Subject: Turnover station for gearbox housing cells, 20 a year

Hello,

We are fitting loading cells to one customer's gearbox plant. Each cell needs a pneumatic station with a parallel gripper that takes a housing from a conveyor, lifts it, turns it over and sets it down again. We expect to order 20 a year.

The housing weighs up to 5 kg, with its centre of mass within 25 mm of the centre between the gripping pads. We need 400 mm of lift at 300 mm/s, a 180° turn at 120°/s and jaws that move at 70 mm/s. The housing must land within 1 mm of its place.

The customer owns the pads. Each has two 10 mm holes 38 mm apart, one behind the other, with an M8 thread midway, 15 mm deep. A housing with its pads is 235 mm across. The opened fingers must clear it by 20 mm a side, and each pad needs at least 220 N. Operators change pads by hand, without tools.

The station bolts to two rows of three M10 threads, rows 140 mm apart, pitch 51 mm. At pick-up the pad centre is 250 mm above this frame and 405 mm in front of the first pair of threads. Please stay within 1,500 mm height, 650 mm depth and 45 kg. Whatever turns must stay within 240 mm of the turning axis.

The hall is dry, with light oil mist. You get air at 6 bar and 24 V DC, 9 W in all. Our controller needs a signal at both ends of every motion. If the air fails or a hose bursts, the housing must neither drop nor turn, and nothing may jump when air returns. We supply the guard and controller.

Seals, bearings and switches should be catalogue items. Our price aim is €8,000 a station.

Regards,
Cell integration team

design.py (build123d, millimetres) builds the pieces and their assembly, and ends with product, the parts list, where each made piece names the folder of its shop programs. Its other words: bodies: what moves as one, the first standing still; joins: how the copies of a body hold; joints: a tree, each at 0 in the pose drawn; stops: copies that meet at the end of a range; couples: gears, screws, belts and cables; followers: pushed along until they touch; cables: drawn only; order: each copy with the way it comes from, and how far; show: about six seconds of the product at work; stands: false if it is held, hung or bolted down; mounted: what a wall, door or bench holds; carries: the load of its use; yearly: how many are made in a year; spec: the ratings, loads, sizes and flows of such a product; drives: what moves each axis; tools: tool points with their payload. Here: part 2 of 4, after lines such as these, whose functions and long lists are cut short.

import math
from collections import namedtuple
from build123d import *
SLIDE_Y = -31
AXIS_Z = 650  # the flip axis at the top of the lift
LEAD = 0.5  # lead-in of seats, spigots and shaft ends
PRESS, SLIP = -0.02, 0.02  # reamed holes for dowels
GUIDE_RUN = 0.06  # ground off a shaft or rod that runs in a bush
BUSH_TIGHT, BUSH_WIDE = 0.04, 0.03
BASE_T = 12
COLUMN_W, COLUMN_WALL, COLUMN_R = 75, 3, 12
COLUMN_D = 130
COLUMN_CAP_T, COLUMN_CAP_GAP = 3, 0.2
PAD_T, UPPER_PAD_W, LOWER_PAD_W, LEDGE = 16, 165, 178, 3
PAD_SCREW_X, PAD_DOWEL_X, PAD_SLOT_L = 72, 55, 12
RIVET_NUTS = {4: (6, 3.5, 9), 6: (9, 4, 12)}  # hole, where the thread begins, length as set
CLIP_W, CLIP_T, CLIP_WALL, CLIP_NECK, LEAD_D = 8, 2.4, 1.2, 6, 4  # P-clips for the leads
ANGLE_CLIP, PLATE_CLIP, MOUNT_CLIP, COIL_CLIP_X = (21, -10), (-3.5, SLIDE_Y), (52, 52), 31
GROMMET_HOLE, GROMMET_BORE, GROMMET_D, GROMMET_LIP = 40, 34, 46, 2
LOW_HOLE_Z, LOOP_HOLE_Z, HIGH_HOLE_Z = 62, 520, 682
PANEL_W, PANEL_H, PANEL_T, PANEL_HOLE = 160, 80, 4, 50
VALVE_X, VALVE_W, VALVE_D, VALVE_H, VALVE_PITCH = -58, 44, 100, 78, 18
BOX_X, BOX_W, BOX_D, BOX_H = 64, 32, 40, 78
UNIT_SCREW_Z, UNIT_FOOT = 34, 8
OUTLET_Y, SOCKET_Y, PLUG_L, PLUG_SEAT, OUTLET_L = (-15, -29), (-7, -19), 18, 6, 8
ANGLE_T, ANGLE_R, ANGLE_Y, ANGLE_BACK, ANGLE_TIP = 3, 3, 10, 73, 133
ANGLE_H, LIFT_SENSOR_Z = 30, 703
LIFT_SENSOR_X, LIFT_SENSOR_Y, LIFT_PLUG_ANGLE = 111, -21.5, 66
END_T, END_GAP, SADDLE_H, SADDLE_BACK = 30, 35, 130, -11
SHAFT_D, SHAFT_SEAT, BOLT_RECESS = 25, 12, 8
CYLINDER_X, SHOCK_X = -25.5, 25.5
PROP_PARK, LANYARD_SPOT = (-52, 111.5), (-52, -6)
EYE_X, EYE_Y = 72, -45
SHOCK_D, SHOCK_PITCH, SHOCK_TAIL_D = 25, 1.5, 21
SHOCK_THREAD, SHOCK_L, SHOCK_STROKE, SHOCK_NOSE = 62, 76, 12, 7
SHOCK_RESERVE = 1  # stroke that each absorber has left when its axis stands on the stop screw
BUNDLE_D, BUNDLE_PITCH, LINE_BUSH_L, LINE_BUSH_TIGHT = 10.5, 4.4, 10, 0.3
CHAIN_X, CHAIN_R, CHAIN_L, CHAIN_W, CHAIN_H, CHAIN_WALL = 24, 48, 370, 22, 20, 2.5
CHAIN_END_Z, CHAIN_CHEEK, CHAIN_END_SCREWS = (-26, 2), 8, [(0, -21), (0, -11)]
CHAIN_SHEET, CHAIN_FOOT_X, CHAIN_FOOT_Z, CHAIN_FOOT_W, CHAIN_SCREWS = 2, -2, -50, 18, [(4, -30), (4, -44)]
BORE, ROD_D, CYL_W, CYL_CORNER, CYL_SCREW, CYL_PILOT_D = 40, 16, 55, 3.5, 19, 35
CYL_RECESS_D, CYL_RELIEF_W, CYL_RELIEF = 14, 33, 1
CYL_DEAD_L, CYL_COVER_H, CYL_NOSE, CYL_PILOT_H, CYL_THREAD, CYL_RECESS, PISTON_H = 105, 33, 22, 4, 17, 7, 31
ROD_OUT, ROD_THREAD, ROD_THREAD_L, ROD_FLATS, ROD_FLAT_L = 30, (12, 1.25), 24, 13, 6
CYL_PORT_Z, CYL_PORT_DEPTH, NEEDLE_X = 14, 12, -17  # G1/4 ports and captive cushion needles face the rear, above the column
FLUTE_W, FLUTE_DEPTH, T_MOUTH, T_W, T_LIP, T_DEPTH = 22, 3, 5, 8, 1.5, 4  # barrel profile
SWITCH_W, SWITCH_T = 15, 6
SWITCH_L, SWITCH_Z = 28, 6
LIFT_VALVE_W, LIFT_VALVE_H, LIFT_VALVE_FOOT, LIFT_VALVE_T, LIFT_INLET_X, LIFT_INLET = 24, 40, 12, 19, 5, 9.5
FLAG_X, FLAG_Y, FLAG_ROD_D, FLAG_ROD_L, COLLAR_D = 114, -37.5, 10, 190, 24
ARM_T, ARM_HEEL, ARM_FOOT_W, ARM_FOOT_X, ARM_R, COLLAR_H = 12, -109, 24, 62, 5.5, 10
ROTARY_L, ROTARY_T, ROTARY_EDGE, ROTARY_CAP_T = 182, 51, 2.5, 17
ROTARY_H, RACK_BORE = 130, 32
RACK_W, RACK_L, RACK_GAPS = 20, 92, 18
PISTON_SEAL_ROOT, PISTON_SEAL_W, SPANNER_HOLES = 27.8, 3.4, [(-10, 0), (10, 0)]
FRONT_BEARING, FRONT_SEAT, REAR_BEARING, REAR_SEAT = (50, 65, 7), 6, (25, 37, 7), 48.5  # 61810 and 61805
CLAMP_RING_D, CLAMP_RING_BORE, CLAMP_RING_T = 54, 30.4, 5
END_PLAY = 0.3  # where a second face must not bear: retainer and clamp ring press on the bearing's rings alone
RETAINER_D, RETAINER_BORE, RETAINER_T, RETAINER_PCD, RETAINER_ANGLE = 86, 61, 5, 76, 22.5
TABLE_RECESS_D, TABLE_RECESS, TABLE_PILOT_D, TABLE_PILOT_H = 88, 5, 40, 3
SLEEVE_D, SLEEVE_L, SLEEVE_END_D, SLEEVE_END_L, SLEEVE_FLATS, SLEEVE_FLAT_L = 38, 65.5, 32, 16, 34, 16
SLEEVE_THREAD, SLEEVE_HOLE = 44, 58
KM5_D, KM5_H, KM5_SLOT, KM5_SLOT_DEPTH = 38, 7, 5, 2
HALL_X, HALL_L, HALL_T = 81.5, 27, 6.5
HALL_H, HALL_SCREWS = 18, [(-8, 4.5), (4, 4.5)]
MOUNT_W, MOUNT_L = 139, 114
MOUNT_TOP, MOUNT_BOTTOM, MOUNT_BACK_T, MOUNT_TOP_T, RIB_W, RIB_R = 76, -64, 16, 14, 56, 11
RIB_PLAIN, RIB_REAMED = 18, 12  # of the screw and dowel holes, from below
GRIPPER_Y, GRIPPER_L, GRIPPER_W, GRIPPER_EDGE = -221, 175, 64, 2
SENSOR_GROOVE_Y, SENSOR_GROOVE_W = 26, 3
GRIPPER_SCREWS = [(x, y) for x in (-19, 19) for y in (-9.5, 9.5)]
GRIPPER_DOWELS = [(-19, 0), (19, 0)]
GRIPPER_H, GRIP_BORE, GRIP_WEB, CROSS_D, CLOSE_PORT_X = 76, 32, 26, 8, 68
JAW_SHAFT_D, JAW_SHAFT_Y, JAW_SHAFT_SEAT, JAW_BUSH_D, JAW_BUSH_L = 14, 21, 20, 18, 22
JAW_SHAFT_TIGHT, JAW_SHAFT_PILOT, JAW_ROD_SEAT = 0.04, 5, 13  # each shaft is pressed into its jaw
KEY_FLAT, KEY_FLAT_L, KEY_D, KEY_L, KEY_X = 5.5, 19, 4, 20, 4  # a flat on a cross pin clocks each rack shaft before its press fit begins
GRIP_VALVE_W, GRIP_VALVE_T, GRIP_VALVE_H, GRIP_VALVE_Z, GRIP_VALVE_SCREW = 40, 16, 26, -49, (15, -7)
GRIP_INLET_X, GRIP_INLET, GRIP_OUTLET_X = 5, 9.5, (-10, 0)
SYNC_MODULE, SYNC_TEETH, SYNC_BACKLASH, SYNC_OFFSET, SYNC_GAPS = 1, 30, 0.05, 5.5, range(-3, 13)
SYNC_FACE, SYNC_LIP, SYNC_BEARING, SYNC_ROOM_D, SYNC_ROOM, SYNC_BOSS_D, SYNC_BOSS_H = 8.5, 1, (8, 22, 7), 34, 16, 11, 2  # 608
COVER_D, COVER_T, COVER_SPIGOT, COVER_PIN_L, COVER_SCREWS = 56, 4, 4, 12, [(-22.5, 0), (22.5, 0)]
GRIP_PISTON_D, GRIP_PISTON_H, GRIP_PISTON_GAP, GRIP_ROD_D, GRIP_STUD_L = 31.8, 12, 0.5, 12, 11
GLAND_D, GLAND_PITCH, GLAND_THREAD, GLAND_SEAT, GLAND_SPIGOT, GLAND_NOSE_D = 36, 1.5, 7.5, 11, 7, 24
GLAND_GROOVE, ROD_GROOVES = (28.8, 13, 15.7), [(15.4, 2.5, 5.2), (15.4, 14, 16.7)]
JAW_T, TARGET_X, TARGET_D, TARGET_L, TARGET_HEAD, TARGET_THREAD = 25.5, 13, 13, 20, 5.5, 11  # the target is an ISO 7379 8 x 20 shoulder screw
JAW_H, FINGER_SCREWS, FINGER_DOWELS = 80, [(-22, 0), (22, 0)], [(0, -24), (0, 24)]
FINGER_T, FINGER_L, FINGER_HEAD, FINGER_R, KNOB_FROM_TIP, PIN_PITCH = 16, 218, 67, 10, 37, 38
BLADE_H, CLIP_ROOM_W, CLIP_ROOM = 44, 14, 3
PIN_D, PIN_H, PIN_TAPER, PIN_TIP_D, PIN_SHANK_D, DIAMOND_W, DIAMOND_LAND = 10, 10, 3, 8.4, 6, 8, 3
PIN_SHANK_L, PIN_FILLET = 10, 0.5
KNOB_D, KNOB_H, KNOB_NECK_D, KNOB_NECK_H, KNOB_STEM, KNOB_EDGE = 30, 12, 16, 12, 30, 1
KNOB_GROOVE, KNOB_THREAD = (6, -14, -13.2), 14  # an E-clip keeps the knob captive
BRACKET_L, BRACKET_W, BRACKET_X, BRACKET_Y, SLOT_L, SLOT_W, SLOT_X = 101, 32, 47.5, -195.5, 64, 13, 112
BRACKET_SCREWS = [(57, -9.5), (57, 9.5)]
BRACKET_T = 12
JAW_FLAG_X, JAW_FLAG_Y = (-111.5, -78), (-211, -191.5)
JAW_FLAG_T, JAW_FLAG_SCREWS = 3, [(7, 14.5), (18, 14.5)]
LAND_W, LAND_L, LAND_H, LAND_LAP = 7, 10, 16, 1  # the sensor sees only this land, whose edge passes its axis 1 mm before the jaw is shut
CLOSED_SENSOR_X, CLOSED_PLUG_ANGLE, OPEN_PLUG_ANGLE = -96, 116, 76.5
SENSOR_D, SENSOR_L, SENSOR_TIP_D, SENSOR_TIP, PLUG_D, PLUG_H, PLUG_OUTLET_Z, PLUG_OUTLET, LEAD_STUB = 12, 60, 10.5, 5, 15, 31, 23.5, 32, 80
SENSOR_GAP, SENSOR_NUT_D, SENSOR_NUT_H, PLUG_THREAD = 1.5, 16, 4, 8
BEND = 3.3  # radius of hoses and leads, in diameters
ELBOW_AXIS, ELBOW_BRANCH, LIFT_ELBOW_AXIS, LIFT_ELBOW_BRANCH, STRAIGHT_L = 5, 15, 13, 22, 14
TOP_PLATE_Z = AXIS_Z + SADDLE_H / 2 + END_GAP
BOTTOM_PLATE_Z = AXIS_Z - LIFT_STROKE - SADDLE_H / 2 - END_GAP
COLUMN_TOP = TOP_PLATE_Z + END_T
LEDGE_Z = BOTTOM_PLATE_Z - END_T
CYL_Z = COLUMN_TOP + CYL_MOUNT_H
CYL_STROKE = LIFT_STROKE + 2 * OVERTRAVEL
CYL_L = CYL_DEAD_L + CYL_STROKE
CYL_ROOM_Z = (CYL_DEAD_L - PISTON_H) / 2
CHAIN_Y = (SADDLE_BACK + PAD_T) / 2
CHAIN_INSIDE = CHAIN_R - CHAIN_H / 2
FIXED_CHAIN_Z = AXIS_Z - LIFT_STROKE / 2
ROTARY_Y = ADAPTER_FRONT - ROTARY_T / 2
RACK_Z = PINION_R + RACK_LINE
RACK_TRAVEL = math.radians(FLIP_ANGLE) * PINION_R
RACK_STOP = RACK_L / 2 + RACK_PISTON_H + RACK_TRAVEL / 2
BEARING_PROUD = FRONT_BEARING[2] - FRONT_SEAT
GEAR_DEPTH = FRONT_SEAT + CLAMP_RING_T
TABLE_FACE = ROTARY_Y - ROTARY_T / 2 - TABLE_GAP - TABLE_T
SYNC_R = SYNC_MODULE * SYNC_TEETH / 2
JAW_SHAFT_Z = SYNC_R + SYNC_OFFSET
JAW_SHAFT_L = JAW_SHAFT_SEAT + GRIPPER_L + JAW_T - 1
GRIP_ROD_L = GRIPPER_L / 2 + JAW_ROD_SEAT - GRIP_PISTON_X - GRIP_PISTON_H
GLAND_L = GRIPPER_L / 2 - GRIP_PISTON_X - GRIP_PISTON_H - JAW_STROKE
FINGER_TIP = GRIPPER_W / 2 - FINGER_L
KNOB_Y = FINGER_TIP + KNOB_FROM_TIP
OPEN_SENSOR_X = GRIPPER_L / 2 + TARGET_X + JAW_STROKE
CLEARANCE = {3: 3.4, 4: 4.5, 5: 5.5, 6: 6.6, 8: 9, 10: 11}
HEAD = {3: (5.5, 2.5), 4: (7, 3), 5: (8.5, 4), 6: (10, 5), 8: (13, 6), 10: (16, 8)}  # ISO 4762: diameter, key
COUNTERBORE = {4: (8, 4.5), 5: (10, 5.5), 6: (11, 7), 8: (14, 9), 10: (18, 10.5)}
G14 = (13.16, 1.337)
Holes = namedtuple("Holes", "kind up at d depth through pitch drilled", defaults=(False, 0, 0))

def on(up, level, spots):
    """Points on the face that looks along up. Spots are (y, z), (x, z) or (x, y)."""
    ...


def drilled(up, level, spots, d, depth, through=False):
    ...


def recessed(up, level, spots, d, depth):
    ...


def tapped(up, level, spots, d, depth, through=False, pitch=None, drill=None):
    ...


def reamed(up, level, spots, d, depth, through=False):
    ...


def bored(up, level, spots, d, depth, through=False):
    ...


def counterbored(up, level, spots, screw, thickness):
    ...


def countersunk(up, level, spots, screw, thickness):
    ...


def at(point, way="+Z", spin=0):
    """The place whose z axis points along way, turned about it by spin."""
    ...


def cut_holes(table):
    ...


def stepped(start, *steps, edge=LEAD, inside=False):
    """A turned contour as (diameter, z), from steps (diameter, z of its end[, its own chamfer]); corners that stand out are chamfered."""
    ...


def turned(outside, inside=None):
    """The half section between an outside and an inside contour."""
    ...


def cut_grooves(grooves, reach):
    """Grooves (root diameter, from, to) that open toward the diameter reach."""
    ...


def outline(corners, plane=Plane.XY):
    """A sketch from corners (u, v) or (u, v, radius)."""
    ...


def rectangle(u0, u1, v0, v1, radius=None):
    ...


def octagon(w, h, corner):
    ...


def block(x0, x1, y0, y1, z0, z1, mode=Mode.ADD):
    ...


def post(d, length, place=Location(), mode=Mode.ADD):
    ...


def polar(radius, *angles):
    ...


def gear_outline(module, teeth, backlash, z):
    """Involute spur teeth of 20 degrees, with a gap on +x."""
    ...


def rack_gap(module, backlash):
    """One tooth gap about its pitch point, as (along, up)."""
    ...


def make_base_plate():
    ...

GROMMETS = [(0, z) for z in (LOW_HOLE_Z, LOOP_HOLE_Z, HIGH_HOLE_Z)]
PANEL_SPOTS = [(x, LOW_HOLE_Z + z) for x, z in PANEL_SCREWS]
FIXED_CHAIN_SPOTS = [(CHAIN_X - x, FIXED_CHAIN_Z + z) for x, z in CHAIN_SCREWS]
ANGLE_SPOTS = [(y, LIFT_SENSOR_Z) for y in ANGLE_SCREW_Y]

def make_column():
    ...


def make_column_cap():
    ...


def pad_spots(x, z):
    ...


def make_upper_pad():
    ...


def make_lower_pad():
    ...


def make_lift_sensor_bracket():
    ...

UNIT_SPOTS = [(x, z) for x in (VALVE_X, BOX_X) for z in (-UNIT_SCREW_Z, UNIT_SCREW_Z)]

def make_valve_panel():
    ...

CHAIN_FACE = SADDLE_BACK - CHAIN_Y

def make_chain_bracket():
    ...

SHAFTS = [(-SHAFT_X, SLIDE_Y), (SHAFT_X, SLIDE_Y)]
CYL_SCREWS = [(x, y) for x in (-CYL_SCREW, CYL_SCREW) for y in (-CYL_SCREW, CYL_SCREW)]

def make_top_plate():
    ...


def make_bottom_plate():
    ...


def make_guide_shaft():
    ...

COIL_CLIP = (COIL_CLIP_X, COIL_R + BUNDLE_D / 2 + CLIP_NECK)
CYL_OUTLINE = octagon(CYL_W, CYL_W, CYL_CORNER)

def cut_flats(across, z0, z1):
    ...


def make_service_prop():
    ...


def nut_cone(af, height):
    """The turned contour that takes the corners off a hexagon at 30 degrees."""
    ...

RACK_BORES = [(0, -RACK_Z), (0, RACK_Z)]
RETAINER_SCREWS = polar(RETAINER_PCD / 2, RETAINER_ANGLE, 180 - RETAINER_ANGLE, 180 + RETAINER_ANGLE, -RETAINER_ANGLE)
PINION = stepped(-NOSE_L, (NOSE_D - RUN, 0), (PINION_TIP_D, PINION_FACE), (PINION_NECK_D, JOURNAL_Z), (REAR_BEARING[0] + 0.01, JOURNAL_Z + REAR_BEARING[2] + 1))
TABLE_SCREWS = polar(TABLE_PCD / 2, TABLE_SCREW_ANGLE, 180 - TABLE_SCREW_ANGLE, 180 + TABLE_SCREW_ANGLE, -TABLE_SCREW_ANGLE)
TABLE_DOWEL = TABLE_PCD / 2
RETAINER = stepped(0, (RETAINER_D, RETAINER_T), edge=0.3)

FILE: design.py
RETAINER_INSIDE = stepped(0, (FRONT_BEARING[1] + 0.1, BEARING_PROUD - END_PLAY), (RETAINER_BORE, RETAINER_T), edge=0.3, inside=True)
RETAINER_HOLES = countersunk("+Z", RETAINER_T, RETAINER_SCREWS, 4, RETAINER_T)


def make_bearing_retainer():
    with BuildPart() as retainer:
        revolve(turned(RETAINER, RETAINER_INSIDE), Axis.Z)
        cut_holes(RETAINER_HOLES)
    return retainer.part


CLAMP_RING = stepped(0, (CLAMP_RING_D, CLAMP_RING_T), edge=0.3)
CLAMP_RING_INSIDE = stepped(0, (CLAMP_RING_BORE, CLAMP_RING_T), edge=0.3, inside=True)


def make_clamp_ring():
    with BuildPart() as ring:
        revolve(turned(CLAMP_RING, CLAMP_RING_INSIDE), Axis.Z)
    return ring.part


SLEEVE_STEP = SLEEVE_L - SLEEVE_END_L
DAMPER_SLEEVE = stepped(0, (SLEEVE_D, SLEEVE_STEP), (SLEEVE_END_D, SLEEVE_L, 1))
DAMPER_SLEEVE_HOLES = [tapped("-Z", 0, [(0, 0)], SHOCK_D, SLEEVE_THREAD, pitch=SHOCK_PITCH, drill=SLEEVE_HOLE)]


def make_damper_sleeve():
    with BuildPart() as sleeve:
        revolve(turned(DAMPER_SLEEVE), Axis.Z)
        cut_flats(SLEEVE_FLATS, SLEEVE_STEP - SLEEVE_FLAT_L, SLEEVE_STEP)
        cut_holes(DAMPER_SLEEVE_HOLES)
    return sleeve.part


# ================================================================ gripper
MOUNT_UNDERSIDE = MOUNT_TOP - MOUNT_TOP_T
MOUNT_TEE = [
    (-MOUNT_W / 2, MOUNT_UNDERSIDE), (-RIB_W / 2, MOUNT_UNDERSIDE, RIB_R), (-RIB_W / 2, GRIPPER_H / 2), (RIB_W / 2, GRIPPER_H / 2),
    (RIB_W / 2, MOUNT_UNDERSIDE, RIB_R), (MOUNT_W / 2, MOUNT_UNDERSIDE), (MOUNT_W / 2, MOUNT_TOP), (-MOUNT_W / 2, MOUNT_TOP)]
RIB_H = MOUNT_TOP - GRIPPER_H / 2
RIB_SCREWS, RIB_DOWELS = [[(x, y + GRIPPER_Y - TABLE_FACE) for x, y in spots] for spots in (GRIPPER_SCREWS, GRIPPER_DOWELS)]
MOUNT_BRACKET_SPOTS = [(side * x, y + BRACKET_Y - TABLE_FACE) for side in (-1, 1) for x, y in BRACKET_SCREWS]
GRIP_VALVE_SPOTS = pad_spots(GRIP_VALVE_SCREW[0], GRIP_VALVE_Z + GRIP_VALVE_SCREW[1])
MOUNT_HOLES = [
    bored("+Y", 0, [(0, 0)], TABLE_PILOT_D, MOUNT_BACK_T, True),
    reamed("+Y", 0, [(0, -TABLE_DOWEL)], 6 + SLIP, MOUNT_BACK_T, True),
    drilled("+Y", 0, TABLE_SCREWS, CLEARANCE[8], MOUNT_BACK_T, True),
    recessed("-Y", -MOUNT_BACK_T, TABLE_SCREWS, *COUNTERBORE[8]),
    tapped("+Y", 0, pad_spots(*MOUNT_CLIP) + GRIP_VALVE_SPOTS, 4, MOUNT_BACK_T, True),
    drilled("-Z", GRIPPER_H / 2, RIB_SCREWS, CLEARANCE[6], RIB_PLAIN),
    tapped("+Z", MOUNT_TOP, RIB_SCREWS, 6, RIB_H - RIB_PLAIN, True),
    drilled("+Z", MOUNT_TOP, RIB_DOWELS, 5.2, RIB_H - RIB_REAMED),
    reamed("-Z", GRIPPER_H / 2, RIB_DOWELS, 5 + PRESS, RIB_REAMED, True),
    drilled("+Z", MOUNT_TOP, MOUNT_BRACKET_SPOTS, CLEARANCE[6], MOUNT_TOP_T, True),
]


def make_gripper_mount():
    with BuildPart() as mount:
        block(-MOUNT_W / 2, MOUNT_W / 2, -MOUNT_BACK_T, 0, MOUNT_BOTTOM, MOUNT_TOP)
        extrude(outline(MOUNT_TEE, Plane.XZ), MOUNT_L)
        cut_holes(MOUNT_HOLES)
    return mount.part


JAW_SHAFTS = [(y, z) for y in (-JAW_SHAFT_Y, JAW_SHAFT_Y) for z in (-JAW_SHAFT_Z, JAW_SHAFT_Z)]
HELD_SHAFTS, PASSING_SHAFTS = JAW_SHAFTS[1:3], JAW_SHAFTS[::3]
CLOSE_PORTS = [(-CLOSE_PORT_X, 0), (CLOSE_PORT_X, 0)]
SYNC_BOSS_Y = SYNC_ROOM - SYNC_BOSS_H - GRIPPER_W / 2


def gripper_end_holes(up, level):
    return [
        tapped(up, level, [(0, 0)], GLAND_D, GLAND_THREAD + 1, pitch=GLAND_PITCH, drill=GLAND_SEAT)._replace(kind="thread"),
        bored(up, math.copysign(abs(level) - GLAND_SEAT, level), [(0, 0)], GRIP_BORE, abs(level) - GLAND_SEAT - GRIP_WEB),
        drilled(up, math.copysign(GRIP_WEB, level), [(0, 0)], CROSS_D, GRIP_WEB, True),
        bored(up, level, JAW_SHAFTS, JAW_BUSH_D, JAW_BUSH_L),
        drilled(up, level, JAW_SHAFTS, JAW_SHAFT_D + 0.5, abs(level), True),
    ]


GRIPPER_HOLES = [
    *gripper_end_holes("+X", GRIPPER_L / 2),
    *gripper_end_holes("-X", -GRIPPER_L / 2),
    recessed("-Z", -GRIPPER_H / 2, GRIPPER_SCREWS, *COUNTERBORE[6]),
    drilled("-Z", -GRIPPER_H / 2, GRIPPER_SCREWS, CLEARANCE[6], GRIPPER_H / 2, True),
    drilled("+Z", GRIPPER_H / 2, GRIPPER_SCREWS, CLEARANCE[6], GRIPPER_H / 2, True),
    reamed("+Z", GRIPPER_H / 2, GRIPPER_DOWELS, 5 + SLIP, 9),
    tapped("-Z", -GRIPPER_H / 2, [(0, 0)], 5, 6, drill=GRIPPER_H / 2 - 2),
    tapped("-Z", -GRIPPER_H / 2, CLOSE_PORTS, 5, 6),
    drilled("-Z", -GRIPPER_H / 2, CLOSE_PORTS, 2.5, (GRIPPER_H - GRIP_BORE) / 2 + 1),
    bored("-Y", -GRIPPER_W / 2, [(0, 0)], SYNC_ROOM_D, SYNC_ROOM - SYNC_BOSS_H),
    reamed("-Y", SYNC_BOSS_Y, [(0, 0)], SYNC_BEARING[0] + 0.03, 6),
    tapped("-Y", -GRIPPER_W / 2, COVER_SCREWS, 4, 9.5),
]


def make_gripper_body():
    with BuildPart() as body:
        extrude(outline(octagon(GRIPPER_W, GRIPPER_H, GRIPPER_EDGE), Plane.YZ), GRIPPER_L / 2, both=True)
        with BuildSketch(Plane.YZ):
            with GridLocations(2 * SENSOR_GROOVE_Y, GRIPPER_H - SENSOR_GROOVE_W, 2, 2):
                Rectangle(SENSOR_GROOVE_W, SENSOR_GROOVE_W)
        extrude(amount=GRIPPER_L / 2, both=True, mode=Mode.SUBTRACT)
        with BuildSketch(Plane.XZ.offset(-SYNC_BOSS_Y)):
            Circle(SYNC_ROOM_D / 2)
            Circle(SYNC_BOSS_D / 2, mode=Mode.SUBTRACT)
        extrude(amount=-SYNC_BOSS_H, mode=Mode.SUBTRACT)
        cut_holes(GRIPPER_HOLES)
    return body.part


KEY_SPOT = (KEY_X, JAW_SHAFT_Z - KEY_FLAT - KEY_D / 2 - SLIP)
JAW_HOLES = [
    reamed("-Y", -GRIPPER_W / 2, [KEY_SPOT], KEY_D + PRESS, KEY_L + 0.5),
    bored("-X", 0, HELD_SHAFTS, JAW_SHAFT_D, JAW_SHAFT_SEAT),
    recessed("-X", 0, [(0, 0)], GRIP_ROD_D + 0.5, JAW_ROD_SEAT),  # the rod finds its own place before it is screwed tight
    drilled("-X", 0, PASSING_SHAFTS, JAW_SHAFT_D + 1.5, JAW_T, True),
    *countersunk("+X", JAW_T, HELD_SHAFTS, 6, JAW_T),
    *counterbored("+X", JAW_T, [(0, 0)], 6, JAW_T),
    tapped("+X", JAW_T, FINGER_SCREWS, 8, 15),
    reamed("+X", JAW_T, FINGER_DOWELS, 6 + PRESS, 10),
    tapped("+Z", JAW_H / 2, [(TARGET_X, BRACKET_Y - GRIPPER_Y)], 6, JAW_H / 2 - JAW_SHAFT_Z - 1, True),
    tapped("-Z", -JAW_H / 2, JAW_FLAG_SCREWS, 4, 8),
]


def make_jaw():
    with BuildPart() as jaw:
        block(0, JAW_T, -GRIPPER_W / 2, GRIPPER_W / 2, -JAW_H / 2, JAW_H / 2)
        cut_holes(JAW_HOLES)
    return jaw.part


# Jaw shafts and rods start in their jaw at z = 0 and point into the body.
RUNNING_D, SEATED_D = JAW_SHAFT_D - GUIDE_RUN, JAW_SHAFT_D + JAW_SHAFT_TIGHT
JAW_SHAFT = [
    (RUNNING_D - 2 * LEAD, 0), (RUNNING_D, LEAD), (RUNNING_D, JAW_SHAFT_PILOT - 1), (SEATED_D, JAW_SHAFT_PILOT), (SEATED_D, JAW_SHAFT_SEAT - LEAD),
    (RUNNING_D, JAW_SHAFT_SEAT + LEAD), (RUNNING_D, JAW_SHAFT_L - LEAD), (RUNNING_D - 2 * LEAD, JAW_SHAFT_L)]
JAW_SHAFT_HOLES = [tapped("-Z", 0, [(0, 0)], 6, 17)]
SYNC_CENTRE = JAW_SHAFT_SEAT + GRIPPER_L / 2
SYNC_FLAT = [SYNC_CENTRE + k * math.pi * SYNC_MODULE for k in (SYNC_GAPS[0] - 1, SYNC_GAPS[-1] + 1)]


def make_jaw_shaft():
    with BuildPart() as shaft:
        revolve(turned(JAW_SHAFT), Axis.Z)
        cut_holes(JAW_SHAFT_HOLES)
    return shaft.part


def make_rack_shaft():
    with BuildPart() as shaft:
        add(make_jaw_shaft())
        block(-JAW_SHAFT_D, JAW_SHAFT_D, SYNC_OFFSET + SYNC_MODULE, JAW_SHAFT_D, *SYNC_FLAT, Mode.SUBTRACT)
        block(-JAW_SHAFT_D, JAW_SHAFT_D, KEY_FLAT, JAW_SHAFT_D, 0, KEY_FLAT_L, Mode.SUBTRACT)
        with BuildSketch(Plane.ZY):
            with Locations(*[(SYNC_CENTRE + k * math.pi * SYNC_MODULE, SYNC_OFFSET) for k in SYNC_GAPS]):
                Polygon(*rack_gap(SYNC_MODULE, SYNC_BACKLASH), align=None)
        extrude(amount=JAW_SHAFT_D, both=True, mode=Mode.SUBTRACT)
    return shaft.part


GRIP_ROD = stepped(0, (GRIP_ROD_D - GUIDE_RUN, GRIP_ROD_L), (8, GRIP_ROD_L + GRIP_STUD_L))
GRIP_ROD_RELIEF = (6.2, GRIP_ROD_L, GRIP_ROD_L + 2.5)
GRIP_ROD_HOLES = [tapped("-Z", 0, [(0, 0)], 6, 13)]


def make_jaw_rod():
    with BuildPart() as rod:
        revolve(turned(GRIP_ROD), Axis.Z)
        cut_grooves([GRIP_ROD_RELIEF], GRIP_ROD_D)
        cut_holes(GRIP_ROD_HOLES)
    return rod.part


GRIP_PISTON = stepped(0, (GRIP_PISTON_D, GRIP_PISTON_H))
GRIP_PISTON_SEAL = (PISTON_SEAL_ROOT, (GRIP_PISTON_H - PISTON_SEAL_W) / 2, (GRIP_PISTON_H + PISTON_SEAL_W) / 2)
GRIP_PISTON_HOLES = [tapped("+Z", GRIP_PISTON_H, [(0, 0)], 8, GRIP_PISTON_H, True), drilled("+Z", GRIP_PISTON_H, SPANNER_HOLES, 3, 3)]


def make_jaw_piston():
    with BuildPart() as piston:
        revolve(turned(GRIP_PISTON), Axis.Z)
        cut_grooves([GRIP_PISTON_SEAL], GRIP_BORE)
        cut_holes(GRIP_PISTON_HOLES)
    return piston.part


GLAND = stepped(0, (GLAND_D, GLAND_THREAD), (GLAND_D - 1.8, GLAND_SEAT, 0), (GRIP_BORE - 0.06, GLAND_SEAT + GLAND_SPIGOT), (GLAND_NOSE_D, GLAND_L), edge=0.3)
GLAND_BORE = stepped(0, (GRIP_ROD_D, GLAND_L), inside=True)
GLAND_HOLES = [drilled("-Z", 0, polar(12.5, 0, 180), 3, 4)]


def make_rod_gland():
    with BuildPart() as gland:
        revolve(turned(GLAND, GLAND_BORE), Axis.Z)
        cut_grooves([GLAND_GROOVE], GLAND_D)
        cut_grooves(ROD_GROOVES, GRIP_ROD_D - 1)
        cut_holes(GLAND_HOLES)
    return gland.part


SYNC_TIP_D = 2 * (SYNC_R + SYNC_MODULE)
SYNC_BORE = stepped(0, (SYNC_BEARING[1] - 2, SYNC_LIP, 0), (SYNC_BEARING[1] - 0.01, SYNC_FACE), edge=0.3, inside=True)


def make_sync_gear():
    with BuildPart() as gear:
        extrude(gear_outline(SYNC_MODULE, SYNC_TEETH, SYNC_BACKLASH, 0), SYNC_FACE)
        revolve(turned(SYNC_BORE), Axis.Z, mode=Mode.SUBTRACT)
    return gear.part


COVER_SHOULDER = SYNC_ROOM - SYNC_BOSS_H - SYNC_BEARING[2]
GEAR_COVER = stepped(-COVER_T, (COVER_D, 0), (SYNC_ROOM_D - 0.05, COVER_SPIGOT), (SYNC_BOSS_D, COVER_SHOULDER), (SYNC_BEARING[0] + 0.005, COVER_SHOULDER + COVER_PIN_L), edge=0.3)
GEAR_COVER_HOLES = countersunk("-Z", -COVER_T, COVER_SCREWS, 4, COVER_T)


def make_gear_cover():
    with BuildPart() as cover:
        revolve(turned(GEAR_COVER), Axis.Z)
        cut_holes(GEAR_COVER_HOLES)
    return cover.part


FINGER_STEP = GRIPPER_W / 2 - FINGER_HEAD
FINGER_OUTLINE = [
    (FINGER_TIP, -BLADE_H / 2), (FINGER_STEP, -BLADE_H / 2, FINGER_R), (FINGER_STEP, -JAW_H / 2), (GRIPPER_W / 2, -JAW_H / 2),
    (GRIPPER_W / 2, JAW_H / 2), (FINGER_STEP, JAW_H / 2), (FINGER_STEP, BLADE_H / 2, FINGER_R), (FINGER_TIP, BLADE_H / 2)]
PIN_SPOTS = [(KNOB_Y + PIN_PITCH / 2, 0), (KNOB_Y - PIN_PITCH / 2, 0)]
FINGER_HOLES = [
    *counterbored("+X", FINGER_T, FINGER_SCREWS, 8, FINGER_T),
    reamed("-X", 0, FINGER_DOWELS, 6 + SLIP, FINGER_T, True),
    reamed("-X", 0, PIN_SPOTS, PIN_SHANK_D, FINGER_T, True),
    drilled("+X", FINGER_T, [(KNOB_Y, 0)], 8.1, FINGER_T - CLIP_ROOM, True),
]


def make_finger():
    with BuildPart() as finger:
        extrude(outline(FINGER_OUTLINE, Plane.YZ), FINGER_T)
        with BuildSketch(Plane.YZ):
            with Locations((KNOB_Y, 0)):
                SlotOverall(BLADE_H - 4, CLIP_ROOM_W, rotation=90)
        extrude(amount=CLIP_ROOM, mode=Mode.SUBTRACT)
        cut_holes(FINGER_HOLES)
    return finger.part


PIN_SHANK = PIN_SHANK_D + 0.02
LOCATING_PIN = [(PIN_SHANK - 1, -PIN_SHANK_L), (PIN_SHANK, 1 - PIN_SHANK_L), (PIN_SHANK, 0), (PIN_D - 0.02, 0), (PIN_D - 0.02, PIN_H - PIN_TAPER), (PIN_TIP_D, PIN_H)]
DIAMOND_RISE = math.sqrt(PIN_D ** 2 - DIAMOND_LAND ** 2) / 2
DIAMOND_TIP = DIAMOND_RISE * DIAMOND_W / (DIAMOND_W - DIAMOND_LAND)
DIAMOND = [(DIAMOND_W / 2, 0), (0, DIAMOND_TIP), (-DIAMOND_W / 2, 0), (0, -DIAMOND_TIP)]


def make_round_pin():
    with BuildPart() as pin:
        revolve(turned(LOCATING_PIN), Axis.Z)
        fillet(pin.edges().filter_by(GeomType.CIRCLE).filter_by_position(Axis.Z, 0, 0).sort_by(SortBy.RADIUS)[0], PIN_FILLET)
    return pin.part


def make_diamond_pin():
    with BuildPart() as pin:
        add(make_round_pin())
        with BuildSketch():
            Circle(PIN_D)
            Polygon(*DIAMOND, align=None, mode=Mode.SUBTRACT)
        extrude(amount=PIN_H, mode=Mode.SUBTRACT)
    return pin.part


KNOB = stepped(-KNOB_STEM, (8, 0), (KNOB_NECK_D, KNOB_NECK_H), (KNOB_D, KNOB_NECK_H + KNOB_H, KNOB_EDGE))


def make_knob():
    with BuildPart() as knob:
        revolve(turned(KNOB), Axis.Z)
        cut_grooves([KNOB_GROOVE], KNOB_NECK_D)
    return knob.part


BRACKET_HOLES = [tapped("+Z", BRACKET_T, [(x - BRACKET_X, y) for x, y in BRACKET_SCREWS], 6, BRACKET_T, True)]


def make_jaw_sensor_bracket():
    with BuildPart() as bracket:
        with BuildSketch():
            Rectangle(BRACKET_L, BRACKET_W, align=(Align.MIN, Align.CENTER))
            with Locations((SLOT_X - BRACKET_X, 0)):
                SlotOverall(SLOT_L, SLOT_W, mode=Mode.SUBTRACT)
        extrude(amount=BRACKET_T)
        cut_holes(BRACKET_HOLES)
    return bracket.part


JAW_FLAG_OUTLINE = rectangle(*[x + GRIPPER_L / 2 for x in JAW_FLAG_X], *[y - GRIPPER_Y for y in JAW_FLAG_Y])
LAND_EDGE, LAND_BACK = CLOSED_SENSOR_X + LAND_LAP + GRIPPER_L / 2, JAW_FLAG_Y[1] - GRIPPER_Y
LAND_OUTLINE = rectangle(LAND_EDGE - LAND_W, LAND_EDGE, LAND_BACK - LAND_L, LAND_BACK)
JAW_FLAG_SPOTS = [(-x, y) for x, y in JAW_FLAG_SCREWS]
JAW_FLAG_HOLES = [drilled("+Z", JAW_FLAG_T, JAW_FLAG_SPOTS, CLEARANCE[4], JAW_FLAG_T, True)]


def make_jaw_flag():
    with BuildPart() as flag:
        extrude(outline(JAW_FLAG_OUTLINE), JAW_FLAG_T)
        extrude(outline(LAND_OUTLINE), LAND_H)
        cut_holes(JAW_FLAG_HOLES)
    return flag.part


# ================================================================ bought parts
def cut_socket(key, z, depth):
    with BuildSketch(Plane.XY.offset(z)) as sketch:
        RegularPolygon(key / 2, 6, major_radius=False)
    extrude(sketch.sketch, -depth, mode=Mode.SUBTRACT)


def shank(d, length):
    tip = min(0.12 * d, 0.6)
    return [(d - 2 * tip, -length), (d, tip - length)]


def make_cap_screw(d, length):
    head, key = HEAD[d]
    with BuildPart() as screw:
        revolve(turned([*shank(d, length), (d, 0), (head, 0), (head, 0.9 * d), (0.9 * head, d)]), Axis.Z)
        cut_socket(key, d, 0.55 * d)
    return screw.part


def make_countersunk_screw(d, length):
    with BuildPart() as screw:
        revolve(turned([*shank(d, length), (d, -0.62 * d), (2.24 * d, 0)]), Axis.Z)
        cut_socket({3: 2, 4: 2.5, 6: 4}[d], 0, 0.44 * d)
    return screw.part


def make_set_screw(d, length):
    with BuildPart() as screw:
        revolve(turned([*shank(d, length), (d, 0)]), Axis.Z)
        cut_socket({3: 1.5, 5: 2.5, 6: 3, 8: 4, 12: 6}[d], 0, min(0.39 * length, d))
    return screw.part


def make_nut(d, af, height):
    with BuildPart() as nut:
        with BuildSketch():
            RegularPolygon(af / 2, 6, major_radius=False)
        extrude(amount=height)
        revolve(turned(nut_cone(af, height), [(d, 0), (d, height)] if d else None), Axis.Z, mode=Mode.INTERSECT)
    return nut.part


def make_shaft_bolt():
    with BuildPart() as bolt:
        add(make_nut(0, 13, 5.3))
        revolve(turned([*shank(8, 25), (8, 0)]), Axis.Z)
    return bolt.part


def make_dowel(d, length):
    with BuildPart() as dowel:
        revolve(turned(stepped(0, (d, length), edge=d / 10)), Axis.Z)
    return dowel.part


def make_ring(bore, outside, height, edge=0.3):
    """Bushes, washers and magnets."""
    with BuildPart() as ring:
        revolve(turned(stepped(0, (outside, height), edge=edge), stepped(0, (bore, height), edge=edge, inside=True)), Axis.Z)
    return ring.part


def make_bush(bore, outside, length):
    return make_ring(bore + BUSH_WIDE, outside + BUSH_TIGHT, length, LEAD)


def make_knob_clip():
    with BuildPart() as clip:
        with BuildSketch():
            Circle(6)
            Circle(KNOB_GROOVE[0] / 2, mode=Mode.SUBTRACT)
            Rectangle(5.26, 6, align=(Align.CENTER, Align.MIN), mode=Mode.SUBTRACT)
        extrude(amount=0.7)
    return clip.part


def make_o_ring(bore, cord):
    with BuildPart() as ring:
        Torus((bore + cord) / 2, cord / 2)
    return ring.part


def make_bearing_inner(bore, outside, width):
    return make_ring(bore, bore + 0.32 * (outside - bore), width)


def make_bearing_outer(bore, outside, width):
    """The outer ring, with its balls and seals as one band."""
    land, race = bore + 0.32 * (outside - bore) + 0.1, outside - 0.3 * (outside - bore)
    with BuildPart() as ring:
        revolve(turned(stepped(0, (outside, width), edge=0.3), stepped(0, (race, 0.4), (land, width - 0.4), (race, width), edge=0, inside=True)), Axis.Z)
    return ring.part


def make_shock_body():
    """M25 x 1.5 shock absorber; its nose is z = 0."""
    room = stepped(0, (8.06, 6), (16.06, 12 + SHOCK_STROKE), (0, SHOCK_L), edge=0, inside=True)
    with BuildPart() as body:
        revolve(turned(stepped(0, (SHOCK_D, SHOCK_THREAD), (SHOCK_TAIL_D, SHOCK_L), edge=0.9), room), Axis.Z)
    return body.part


def make_shock_plunger():
    """Its rod's end is z = 0."""
    head = SHOCK_NOSE + 6 + SHOCK_STROKE
    with BuildPart() as plunger:
        revolve(turned(stepped(0, (8, head), (16, head + 5))), Axis.Z)
    return plunger.part


def make_lock_nut():
    with BuildPart() as nut:
        add(make_ring(SHOCK_D, KM5_D, KM5_H, 0.8))
        with BuildSketch():
            with PolarLocations(KM5_D / 2, 4):
                Rectangle(2 * KM5_SLOT_DEPTH, KM5_SLOT)
        extrude(amount=KM5_H, mode=Mode.SUBTRACT)
    return nut.part


def make_rivet_nut(screw):
    """Its thin head is flush with z = 0. The fold that setting raises behind the wall is left out"""
    hole, plain, length = RIVET_NUTS[screw]
    with BuildPart() as nut:
        revolve(turned([(hole, -length), (hole, -LEAD), (hole + 2 * LEAD, 0)], stepped(-length, (screw, -plain), (screw + 0.5, 0), edge=0, inside=True)), Axis.Z)
    return nut.part


def clip_loop(lead):
    """The middle of a P-clip's loop, from its screw and above its face."""
    return lead / 2 + CLIP_NECK, lead / 2 + CLIP_WALL


def make_lead_clip(lead):
    """It lies on z = 0 round its screw; the lead runs along y."""
    reach, axis = clip_loop(lead)
    with BuildPart() as clip:
        with BuildSketch(Plane.XZ):
            with Locations((-CLIP_W / 2, 0)):
                Rectangle(reach + CLIP_W / 2, CLIP_T, align=(Align.MIN, Align.MIN))
            with Locations((reach, axis)):
                Circle(axis)
                Circle(lead / 2, mode=Mode.SUBTRACT)
        extrude(amount=CLIP_W / 2, both=True)
        post(CLEARANCE[4], CLIP_T, mode=Mode.SUBTRACT)
    return clip.part


def make_chain_end():
    """A plate with a comb for the ties, and two cheeks that take the first link."""
    low, high = CHAIN_END_Z
    floor, half = CHAIN_INSIDE + CHAIN_WALL, CHAIN_W / 2
    with BuildPart() as end:
        block(CHAIN_INSIDE, floor, -half, half, low, high)
        for side in (-1, 1):
            block(floor, CHAIN_INSIDE + CHAIN_H, side * (half - CHAIN_WALL), side * half, low, low + CHAIN_CHEEK)
        with BuildSketch(Plane.YZ.offset(CHAIN_INSIDE)):
            with Locations((0, high)), GridLocations(CHAIN_W / 4, 0, 3, 1):
                SlotOverall(12, 2, rotation=90)
        extrude(amount=CHAIN_WALL, mode=Mode.SUBTRACT)
        cut_holes(countersunk("+X", floor, CHAIN_END_SCREWS, 3, CHAIN_WALL))
    return end.part


CYL_PORTS = [(0, CYL_PORT_Z), (0, CYL_L - CYL_PORT_Z)]
CYL_THREADS = [tapped("-Z", 0, CYL_SCREWS, 6, CYL_THREAD), tapped("+Y", CYL_W / 2, CYL_PORTS, G14[0], CYL_PORT_DEPTH - 3, pitch=G14[1], drill=CYL_PORT_DEPTH)]

def make_lift_cylinder():
    """Head, barrel and cap with their screws; the head's face is z = 0. Of its inside only the piston's room is drawn"""
    half, cap = CYL_W / 2, CYL_L - CYL_COVER_H
    room = stepped(-CYL_NOSE, (ROD_D + GUIDE_RUN, CYL_ROOM_Z), (BORE, CYL_L - CYL_ROOM_Z), (0, CYL_L + CYL_PILOT_H), edge=0, inside=True)
    with BuildPart() as cylinder:
        extrude(outline(CYL_OUTLINE), CYL_L)
        revolve(turned(stepped(-CYL_NOSE, (CYL_PILOT_D - 0.1, CYL_L / 2), (CYL_PILOT_D, CYL_L + CYL_PILOT_H))), Axis.Z)
        revolve(turned(room[:-2]), Axis.Z, mode=Mode.SUBTRACT)
        for side in (-1, 1):
            flute = [(side * (half - depth), way * (FLUTE_W / 2 - depth)) for way, depth in ((-1, 0), (-1, FLUTE_DEPTH), (1, FLUTE_DEPTH), (1, 0))]
            extrude(outline(flute, Plane.XY.offset(CYL_COVER_H)), cap - CYL_COVER_H, dir=(0, 0, 1), mode=Mode.SUBTRACT)
        block(-T_MOUTH / 2, T_MOUTH / 2, -half, T_LIP - half, 0, cap, Mode.SUBTRACT)
        block(-T_W / 2, T_W / 2, T_LIP - half, T_DEPTH - half, 0, cap, Mode.SUBTRACT)
        for low, seam in ((0, CYL_COVER_H), (cap, cap)):
            block(half - CYL_RELIEF, half, -CYL_RELIEF_W / 2, CYL_RELIEF_W / 2, low, low + CYL_COVER_H, Mode.SUBTRACT)
            with BuildSketch(Plane.XY.offset(seam)):
                Rectangle(CYL_W, CYL_W)
                Polygon(*octagon(CYL_W - 1, CYL_W - 1, CYL_CORNER), align=None, mode=Mode.SUBTRACT)
            extrude(amount=0.25, both=True, mode=Mode.SUBTRACT)
        cut_holes([*CYL_THREADS, recessed("+Y", half, [(NEEDLE_X, z + math.copysign(12, CYL_L / 2 - z)) for _, z in CYL_PORTS], 6, 2), recessed("+Z", CYL_L, CYL_SCREWS, CYL_RECESS_D, CYL_RECESS)])
        with Locations(*on("+Z", CYL_L - CYL_RECESS, CYL_SCREWS)):
            add(make_cap_screw(6, 10))
    return cylinder.part


def make_piston_rod():
    """With its piston; the shoulder behind the thread is z = 0."""
    piston = ROD_OUT + CYL_ROOM_Z + CYL_STROKE
    with BuildPart() as rod:
        revolve(turned(stepped(-ROD_THREAD_L, (ROD_THREAD[0], 0), (ROD_D, piston), (BORE - GUIDE_RUN, piston + PISTON_H))), Axis.Z)
        cut_flats(ROD_FLATS, 0, ROD_FLAT_L)
    return rod.part


def make_lift_valve():
    """It seats on z = 0 round its banjo bolt; both inlets look along +y, and the outlet to the cylinder's cap along -y."""
    far = LIFT_VALVE_FOOT - LIFT_VALVE_H
    with BuildPart() as valve:
        revolve(turned(stepped(-7, (G14[0], 0), (18, 2))), Axis.Z)
        block(-LIFT_VALVE_W / 2, LIFT_VALVE_W / 2, far, LIFT_VALVE_FOOT, 1, LIFT_VALVE_T)
        cut_socket(6, LIFT_VALVE_T, 4)
        cut_holes([recessed("-Z", -7, [(0, 0)], 8, 10), recessed("+Y", LIFT_VALVE_FOOT, pad_spots(LIFT_INLET_X, LIFT_INLET), 6, 6), recessed("-Y", far, [(0, LIFT_ELBOW_AXIS)], 6, 6),
                   recessed("+Z", LIFT_VALVE_T, pad_spots(6, far / 2) + pad_spots(6, far + 5), 5, 1)])  # throttle screws and bleed buttons
    return valve.part


def make_grip_valve():
    """Its back is y = 0; the inlets are on top and the outlets in front."""
    with BuildPart() as valve:
        block(-GRIP_VALVE_W / 2, GRIP_VALVE_W / 2, -GRIP_VALVE_T, 0, -GRIP_VALVE_H / 2, GRIP_VALVE_H / 2)
        cut_holes([drilled("-Y", -GRIP_VALVE_T, pad_spots(*GRIP_VALVE_SCREW), CLEARANCE[4], GRIP_VALVE_T, True),
                   recessed("+Z", GRIP_VALVE_H / 2, pad_spots(GRIP_INLET_X, -GRIP_INLET), 4, 4),
                   recessed("-Y", -GRIP_VALVE_T, [(x, -GRIPPER_H / 2 - ELBOW_AXIS - GRIP_VALVE_Z) for x in GRIP_OUTLET_X], 4, 4),
                   recessed("-Z", -GRIP_VALVE_H / 2, pad_spots(3, -GRIP_VALVE_T / 2) + pad_spots(9, -GRIP_VALVE_T / 2), 4, 1)])  # bleed buttons and throttle screws
    return valve.part


def make_collar():
    with BuildPart() as collar:
        add(make_ring(FLAG_ROD_D + 0.03, COLLAR_D, COLLAR_H, 0.6))
        post(5, COLLAR_D, at((0, 0, COLLAR_H / 2), "+X"), Mode.SUBTRACT)
    return collar.part


def make_target_screw():
    with BuildPart() as screw:
        revolve(turned([*shank(6, TARGET_THREAD), (6, 0), (8, 0), (8, TARGET_L), *stepped(TARGET_L, (TARGET_D, TARGET_L + TARGET_HEAD))]), Axis.Z)
        cut_socket(4, TARGET_L + TARGET_HEAD, 3.3)
    return screw.part


def make_lifting_eye():
    """It seats on z = 0."""
    with BuildPart() as eye:
        revolve(turned([*shank(8, 13), (8, 0), (20, 0), (20, 6)]), Axis.Z)
        with Locations(Pos(0, 0, 19) * Rot(90, 0, 0)):
            Torus(13.5, 3.5)
    return eye.part


def make_soft_start_valve():
    """Its stem plugs into the terminal's supply fitting, whose face is z = 0."""
    with BuildPart() as valve:
        revolve(turned(stepped(-8, (8 - PRESS, 0), (18, 30))), Axis.Z)
        cut_holes([recessed("+Z", 30, [(0, 0)], 8, 10), recessed("+X", 10, [(0, 12)], 5, 3)])  # supply and throttle screw
    return valve.part


def make_proximity_sensor():
    """M12 x 1 barrel; its sensing face is z = 0."""
    with BuildPart() as sensor:
        revolve(turned(stepped(0, (SENSOR_TIP_D, SENSOR_TIP), (SENSOR_D, SENSOR_L + PLUG_THREAD), edge=0.4)), Axis.Z)
        cut_grooves([(SENSOR_D - 0.6, 40, 40.5)], SENSOR_D)
        post(2.5, 1, at((0, SENSOR_D / 2 - 0.8, 45), "+Y"), Mode.SUBTRACT)
    return sensor.part


def make_sensor_plug():
    """Angled, A-coded M12 plug; its lead leaves along +x."""
    boot = [(12, 0), (10, 14), (9.4, 14), (8.6, 19), *[(d, 20 + 2 * k + z) for k in range(4) for d, z in ((8.4, 0), (8.4, 1), (7, 1), (7, 2))], (8, 28), (7, PLUG_OUTLET)]
    with BuildPart() as plug:
        revolve(turned(stepped(0, (PLUG_D, 11), (12.6, 13), (PLUG_D, 16), (14, 22.5), (14.4, PLUG_H), edge=0.7)), Axis.Z)
        with Locations(at((0, 0, PLUG_OUTLET_Z), "+X")):
            add(Solid.revolve(turned(boot).face(), 360, Axis.Z))
        post(SENSOR_D, PLUG_THREAD, mode=Mode.SUBTRACT)
        with BuildLine(Plane.XZ) as way:
            FilletPolyline((0, PLUG_THREAD), (0, PLUG_OUTLET_Z), (PLUG_OUTLET, PLUG_OUTLET_Z), radius=BEND * 4)
        with BuildSketch(Plane.XY.offset(PLUG_THREAD)) as lead:
            Circle(2.1)
        sweep(lead.sketch, way.line, mode=Mode.SUBTRACT)
    return plug.part


def make_hall_switch():
    with BuildPart() as switch:
        block(-HALL_L / 2, HALL_L / 2, -HALL_H / 2, HALL_H / 2, -HALL_T / 2, HALL_T / 2)
        cut_holes([drilled("+Z", HALL_T / 2, HALL_SCREWS, CLEARANCE[3], HALL_T, True)])
        cut_holes([Holes("sink", up, on(up, z, HALL_SCREWS), 6.72, 0) for up, z in (("+Z", HALL_T / 2), ("-Z", -HALL_T / 2))])
    return switch.part


def make_cylinder_switch():
    """Its foot slides in the barrel's T-slot, whose face is y = 0."""
    with BuildPart() as switch:
        extrude(outline([(-SWITCH_W / 2, 0), (-SWITCH_W / 2, 1.5 - SWITCH_T), (1.5 - SWITCH_W / 2, -SWITCH_T), (SWITCH_W / 2 - 1.5, -SWITCH_T), (SWITCH_W / 2, 1.5 - SWITCH_T), (SWITCH_W / 2, 0)]), SWITCH_L)
        block(0.2 - T_MOUTH / 2, T_MOUTH / 2 - 0.2, 0, T_LIP, 0, SWITCH_L)
        block(0.3 - T_W / 2, T_W / 2 - 0.3, T_LIP, T_DEPTH - 0.4, 0, SWITCH_L)
        post(3, SWITCH_T + T_DEPTH, at((0, -SWITCH_T, SWITCH_L - 6), "+Y"), Mode.SUBTRACT)
    return switch.part


def push_in_elbow(thread, hose, axis, branch, *ways):
    """A banjo elbow that seats on z = 0, with a branch along each way."""
    with BuildPart() as elbow:
        post(thread, hose / 2 + 2, Pos(0, 0, -hose / 2 - 2))
        post(max(thread + 3, 9), axis + hose / 2 + 3)
        for way in ways:
            post(hose + 4, branch, at((0, 0, axis), way))
        for way in ways:
            post(hose, branch, at((0, 0, axis), way), Mode.SUBTRACT)
        post(hose - 1.5, axis + hose / 2 + 2, Pos(0, 0, -hose / 2 - 2), Mode.SUBTRACT)
    return elbow.part


def make_elbow():
    return push_in_elbow(5, 4, ELBOW_AXIS, ELBOW_BRANCH, "+X")


def make_twin_elbow():
    return push_in_elbow(5, 4, ELBOW_AXIS, ELBOW_BRANCH, "+X", "+Y")


def make_lift_elbow():
    return push_in_elbow(G14[0], 6, LIFT_ELBOW_AXIS, LIFT_ELBOW_BRANCH, "+X")


def make_straight_fitting():
    with BuildPart() as fitting:
        revolve(turned(stepped(-4, (5, 0), (9, STRAIGHT_L)), stepped(-4, (2.5, 3), (4, STRAIGHT_L), edge=0, inside=True)), Axis.Z)
    return fitting.part


def make_grommet():
    lips = stepped(-GROMMET_LIP, (GROMMET_D, 0), (GROMMET_HOLE, COLUMN_WALL), (GROMMET_HOLE + 3, COLUMN_WALL + GROMMET_LIP), edge=0)
    with BuildPart() as grommet:
        revolve(turned(lips, stepped(-GROMMET_LIP, (GROMMET_BORE, COLUMN_WALL + GROMMET_LIP), edge=1, inside=True)), Axis.Z)
    return grommet.part


ROWS = (-VALVE_PITCH, 0, VALVE_PITCH)
SOCKETS = recessed("-X", -BOX_W / 2, [(y - PAD_T + PANEL_T, z) for y in SOCKET_Y for z in ROWS], 8, PLUG_SEAT + 1)


def unit_foot(width, height):
    """The foot of a unit on the valve panel, whose face is y = 0."""
    block(-width / 2, width / 2, -UNIT_FOOT, 0, -height / 2, height / 2)
    cut_holes([drilled("-Y", -UNIT_FOOT, [(0, -UNIT_SCREW_Z), (0, UNIT_SCREW_Z)], CLEARANCE[4], UNIT_FOOT, True)])


def make_valve_terminal():
    """Three 5/3 valves, flip lowest and lift on top, with their outlets toward +x."""
    with BuildPart() as terminal:
        unit_foot(VALVE_W, VALVE_H)
        for z, hose in zip(ROWS, (4, 4, 6)):
            block(-VALVE_W / 2, VALVE_W / 2, -VALVE_D, -UNIT_FOOT, z - 8.5, z + 8.5)
            for y in OUTLET_Y:
                post(hose + 5, OUTLET_L, at((VALVE_W / 2, y - PAD_T + PANEL_T, z), "+X"))
                post(hose, OUTLET_L, at((VALVE_W / 2, y - PAD_T + PANEL_T, z), "+X"), Mode.SUBTRACT)
        for x in (4, 15):
            post(7, 6, at((x, -VALVE_D, ROWS[0]), "-Y"))  # the flip's meter-out throttles, with its bleed buttons in them
        for z, d in zip(ROWS, (14, 12, 13)):  # silencer, M12 plug for the coils, supply fitting
            post(d, 14, at((-11, -VALVE_D, z), "-Y"))
        for z, d in zip(ROWS[1:], (9, 8)):
            post(d, 10, at((-11, -VALVE_D - 4, z), "-Y"), Mode.SUBTRACT)
    return terminal.part


def make_sensor_box():
    """Six M8 sockets toward -x, and an M23 socket for the cabinet's cable in front."""
    with BuildPart() as box:
        unit_foot(BOX_W, BOX_H)
        block(-BOX_W / 2, BOX_W / 2, -BOX_D, -UNIT_FOOT, -28, 28)
        post(23, 16, at((0, -BOX_D, 0), "-Y"))
        post(18, 12, at((0, -BOX_D - 4, 0), "-Y"), Mode.SUBTRACT)
        cut_holes([SOCKETS])
    return box.part


def make_lead_plug():
    with BuildPart() as plug:
        revolve(turned(stepped(-PLUG_SEAT, (8, 0), (10, 8), (8.5, 13), (6.5, PLUG_L)), [(4.2, -PLUG_SEAT), (4.2, PLUG_L)]), Axis.Z)
    return plug.part


# ================================================================ places
CARRIAGE = Pos(0, 0, AXIS_Z)
CYLINDER = Pos(CYLINDER_X, SLIDE_Y, CYL_Z)
LIFT_VALVE, LIFT_ELBOW = [CYLINDER * at((x, CYL_W / 2, z), "+Y") for x, z in CYL_PORTS]
CHAIN_ENDS = [Pos(CHAIN_X, CHAIN_Y, FIXED_CHAIN_Z) * Rot(0, 0, 180), Pos(CHAIN_X, CHAIN_Y, AXIS_Z)]  # fixed, moving
ROTARY = Pos(0, ROTARY_Y, AXIS_Z)
ROTARY_FRONT = -ROTARY_T / 2
PINION_END = ROTARY_Y + ROTARY_FRONT + GEAR_DEPTH + PINION[-1][1]
TABLE = at((0, TABLE_FACE, AXIS_Z), "+Y")
MOUNT = Pos(0, TABLE_FACE, AXIS_Z)
GRIP_VALVE = MOUNT * Pos(0, -MOUNT_BACK_T, GRIP_VALVE_Z)
GRIPPER = Pos(0, GRIPPER_Y, AXIS_Z)
JAWS = [GRIPPER, GRIPPER * Rot(0, 180, 0)]  # right, left
RACKS = [ROTARY * Pos(RACK_TRAVEL / 2, 0, -RACK_Z), ROTARY * Pos(-RACK_TRAVEL / 2, 0, RACK_Z) * Rot(180, 0, 0)]  # lower, upper
RACK_ENDS = [rack * at((side * RACK_L / 2, 0, 0), way) for side, way in ((1, "+X"), (-1, "-X")) for rack in RACKS]
ROTARY_CAPS = [ROTARY * at((side * ROTARY_L / 2, 0, 0), way) for side, way in ((1, "+X"), (-1, "-X"))]
END_PLATES = [(TOP_PLATE_Z, 1, "+Z", "-Z"), (BOTTOM_PLATE_Z, -1, "-Z", "+Z")]
SHOCKS = [  # where each plunger's end stands when its axis is on the stop screw: lift top, lift bottom, flip lower, flip upper
    *[at((SHOCK_X, SLIDE_Y, z - side * END_GAP), outer) for z, side, outer, _ in END_PLATES],
    *[ROTARY * at((-RACK_STOP, y, z), "-X") for y, z in RACK_BORES]]
SHOCK_TRAVEL = SHOCK_STROKE - SHOCK_RESERVE
PLUNGERS_OUT = (0, SHOCK_TRAVEL, SHOCK_TRAVEL, 0)
ARM = Pos(FLAG_X, FLAG_Y, AXIS_Z - ROTARY_H / 2)
PANEL_FACE = PAD_T - PANEL_T
SENSORS = [  # lift up, jaws closed, jaws open
    at((LIFT_SENSOR_X, LIFT_SENSOR_Y, LIFT_SENSOR_Z), "+Y", 180),
    Pos(CLOSED_SENSOR_X, BRACKET_Y, AXIS_Z + JAW_H / 2 + LAND_H + SENSOR_GAP),
    Pos(OPEN_SENSOR_X, BRACKET_Y, AXIS_Z + JAW_H / 2 + TARGET_L + TARGET_HEAD + SENSOR_GAP)]
JAW_SENSOR_SPOTS = [(CLOSED_SENSOR_X, BRACKET_Y), (OPEN_SENSOR_X, BRACKET_Y)]
PLUGS = [sensor * Pos(0, 0, SENSOR_L) * Rot(0, 0, angle) for sensor, angle in zip(SENSORS, (LIFT_PLUG_ANGLE - 180, CLOSED_PLUG_ANGLE, OPEN_PLUG_ANGLE))]
SWITCH = CYLINDER * Pos(0, -CYL_W / 2, CYL_COVER_H + SWITCH_Z)
SYNC = GRIPPER * at((0, SYNC_BOSS_Y, 0), "-Y")
CLIPS = [  # for the leads of the lift sensor, the cylinder switch and the two jaw sensors
    at((COLUMN_W / 2 + ANGLE_CLIP[0], ANGLE_Y, LIFT_SENSOR_Z + ANGLE_CLIP[1]), "-Y", -90), at((*PLATE_CLIP, TOP_PLATE_Z), "-Z"),
    *[MOUNT * at((x, -MOUNT_BACK_T, z), "-Y", -90) for x, z in pad_spots(*MOUNT_CLIP)]]
BUNDLE_CLIP = CARRIAGE * at((COIL_CLIP[0], SADDLE_BACK, COIL_CLIP[1]), "+Y", 90)


def places(up, level, spots, within=Location(), spin=0):
    return [within * at(point, up, spin) for point in on(up, level, spots)]


def middle(groove):
    return Pos(0, 0, (groove[1] + groove[2]) / 2)


def in_jaws(*local):
    return [jaw * place for jaw in JAWS for place in local]


def put(piece, where):
    return [place * piece for place in where]


if __name__ == "__main__":
    assembly = Compound(children=[
        make_base_plate(),  # Base plate-1
        Pos(0, PAD_T, 0) * make_column(),  # Column-1
        Pos(0, PAD_T + COLUMN_D / 2, COLUMN_TOP - COLUMN_CAP_T) * make_column_cap(),  # Column cap-1
        Pos(0, 0, COLUMN_TOP) * make_upper_pad(),  # Upper pad-1
        Pos(0, 0, LEDGE_Z) * make_lower_pad(),  # Lower pad-1
        *put(make_grommet(), places("+Y", PAD_T, GROMMETS)),  # Grommet
        *put(make_rivet_nut(6), places("-Y", PAD_T, PANEL_SPOTS) + places("+X", COLUMN_W / 2, ANGLE_SPOTS)),  # Large rivet nut
        *put(make_rivet_nut(4), places("-Y", PAD_T, FIXED_CHAIN_SPOTS)),  # Small rivet nut
        Pos(COLUMN_W / 2, ANGLE_Y, LIFT_SENSOR_Z) * make_lift_sensor_bracket(),  # Lift sensor bracket-1
        *put(make_cap_screw(6, 16), places("+X", COLUMN_W / 2 + ANGLE_T, ANGLE_SPOTS)),  # Angle screw
        at((0, PAD_T, LOW_HOLE_Z), "-Y") * make_valve_panel(),  # Valve panel-1
        *put(make_cap_screw(6, 16), places("-Y", PANEL_FACE, PANEL_SPOTS)),  # Panel screw
        Pos(VALVE_X, PANEL_FACE, LOW_HOLE_Z) * make_valve_terminal(),  # Valve terminal-1
        at((VALVE_X - 11, PANEL_FACE - VALVE_D - 14, LOW_HOLE_Z + VALVE_PITCH), "-Y") * make_soft_start_valve(),  # Soft start valve-1
        Pos(*PROP_PARK, BASE_T) * make_service_prop(),  # Service prop-1
        Pos(BOX_X, PANEL_FACE, LOW_HOLE_Z) * make_sensor_box(),  # Sensor box-1
        *put(make_cap_screw(4, 12), places("-Y", PANEL_FACE - UNIT_FOOT, UNIT_SPOTS, Pos(0, 0, LOW_HOLE_Z))),  # Unit screw
        *put(make_lead_plug(), places("-X", BOX_X - BOX_W / 2, [(y, LOW_HOLE_Z + z) for y in SOCKET_Y for z in ROWS])),  # Lead plug
        *put(make_chain_bracket(), CHAIN_ENDS),  # Chain bracket
        *put(make_cap_screw(4, 10), [p for end in CHAIN_ENDS for p in places("+Y", CHAIN_FACE + CHAIN_SHEET, CHAIN_SCREWS, end)]),  # Chain bracket screw
        *put(make_chain_end(), CHAIN_ENDS),  # Chain end
        *put(make_countersunk_screw(3, 6), [p for end in CHAIN_ENDS for p in places("+X", CHAIN_INSIDE + CHAIN_WALL, CHAIN_END_SCREWS, end)]),  # Chain end screw
        *put(make_lead_clip(LEAD_D), CLIPS),  # Lead clip
        BUNDLE_CLIP * make_lead_clip(BUNDLE_D),  # Coil clip-1
        *put(make_cap_screw(4, 8), [clip * Pos(0, 0, CLIP_T) for clip in [*CLIPS, BUNDLE_CLIP]]),  # Clip screw

        Pos(0, 0, TOP_PLATE_Z) * make_top_plate(),  # Top plate-1
        Pos(0, 0, BOTTOM_PLATE_Z) * make_bottom_plate(),  # Bottom plate-1
        *put(make_lifting_eye(), places("+Z", COLUMN_TOP, pad_spots(EYE_X, EYE_Y))),  # Lifting eye
        *put(make_cap_screw(10, 25), [p for z, side, *_ in END_PLATES for p in places("+Y", PAD_T - COUNTERBORE[10][1], pad_spots(PAD_SCREW_X, z + side * END_T / 2))]),  # Pad screw
        at((PAD_DOWEL_X, -10, TOP_PLATE_Z + END_T / 2), "+Y") * make_dowel(8, 20),  # Pad dowel-1
        *put(make_guide_shaft(), places("+Z", BOTTOM_PLATE_Z - SHAFT_SEAT, SHAFTS)),  # Guide shaft
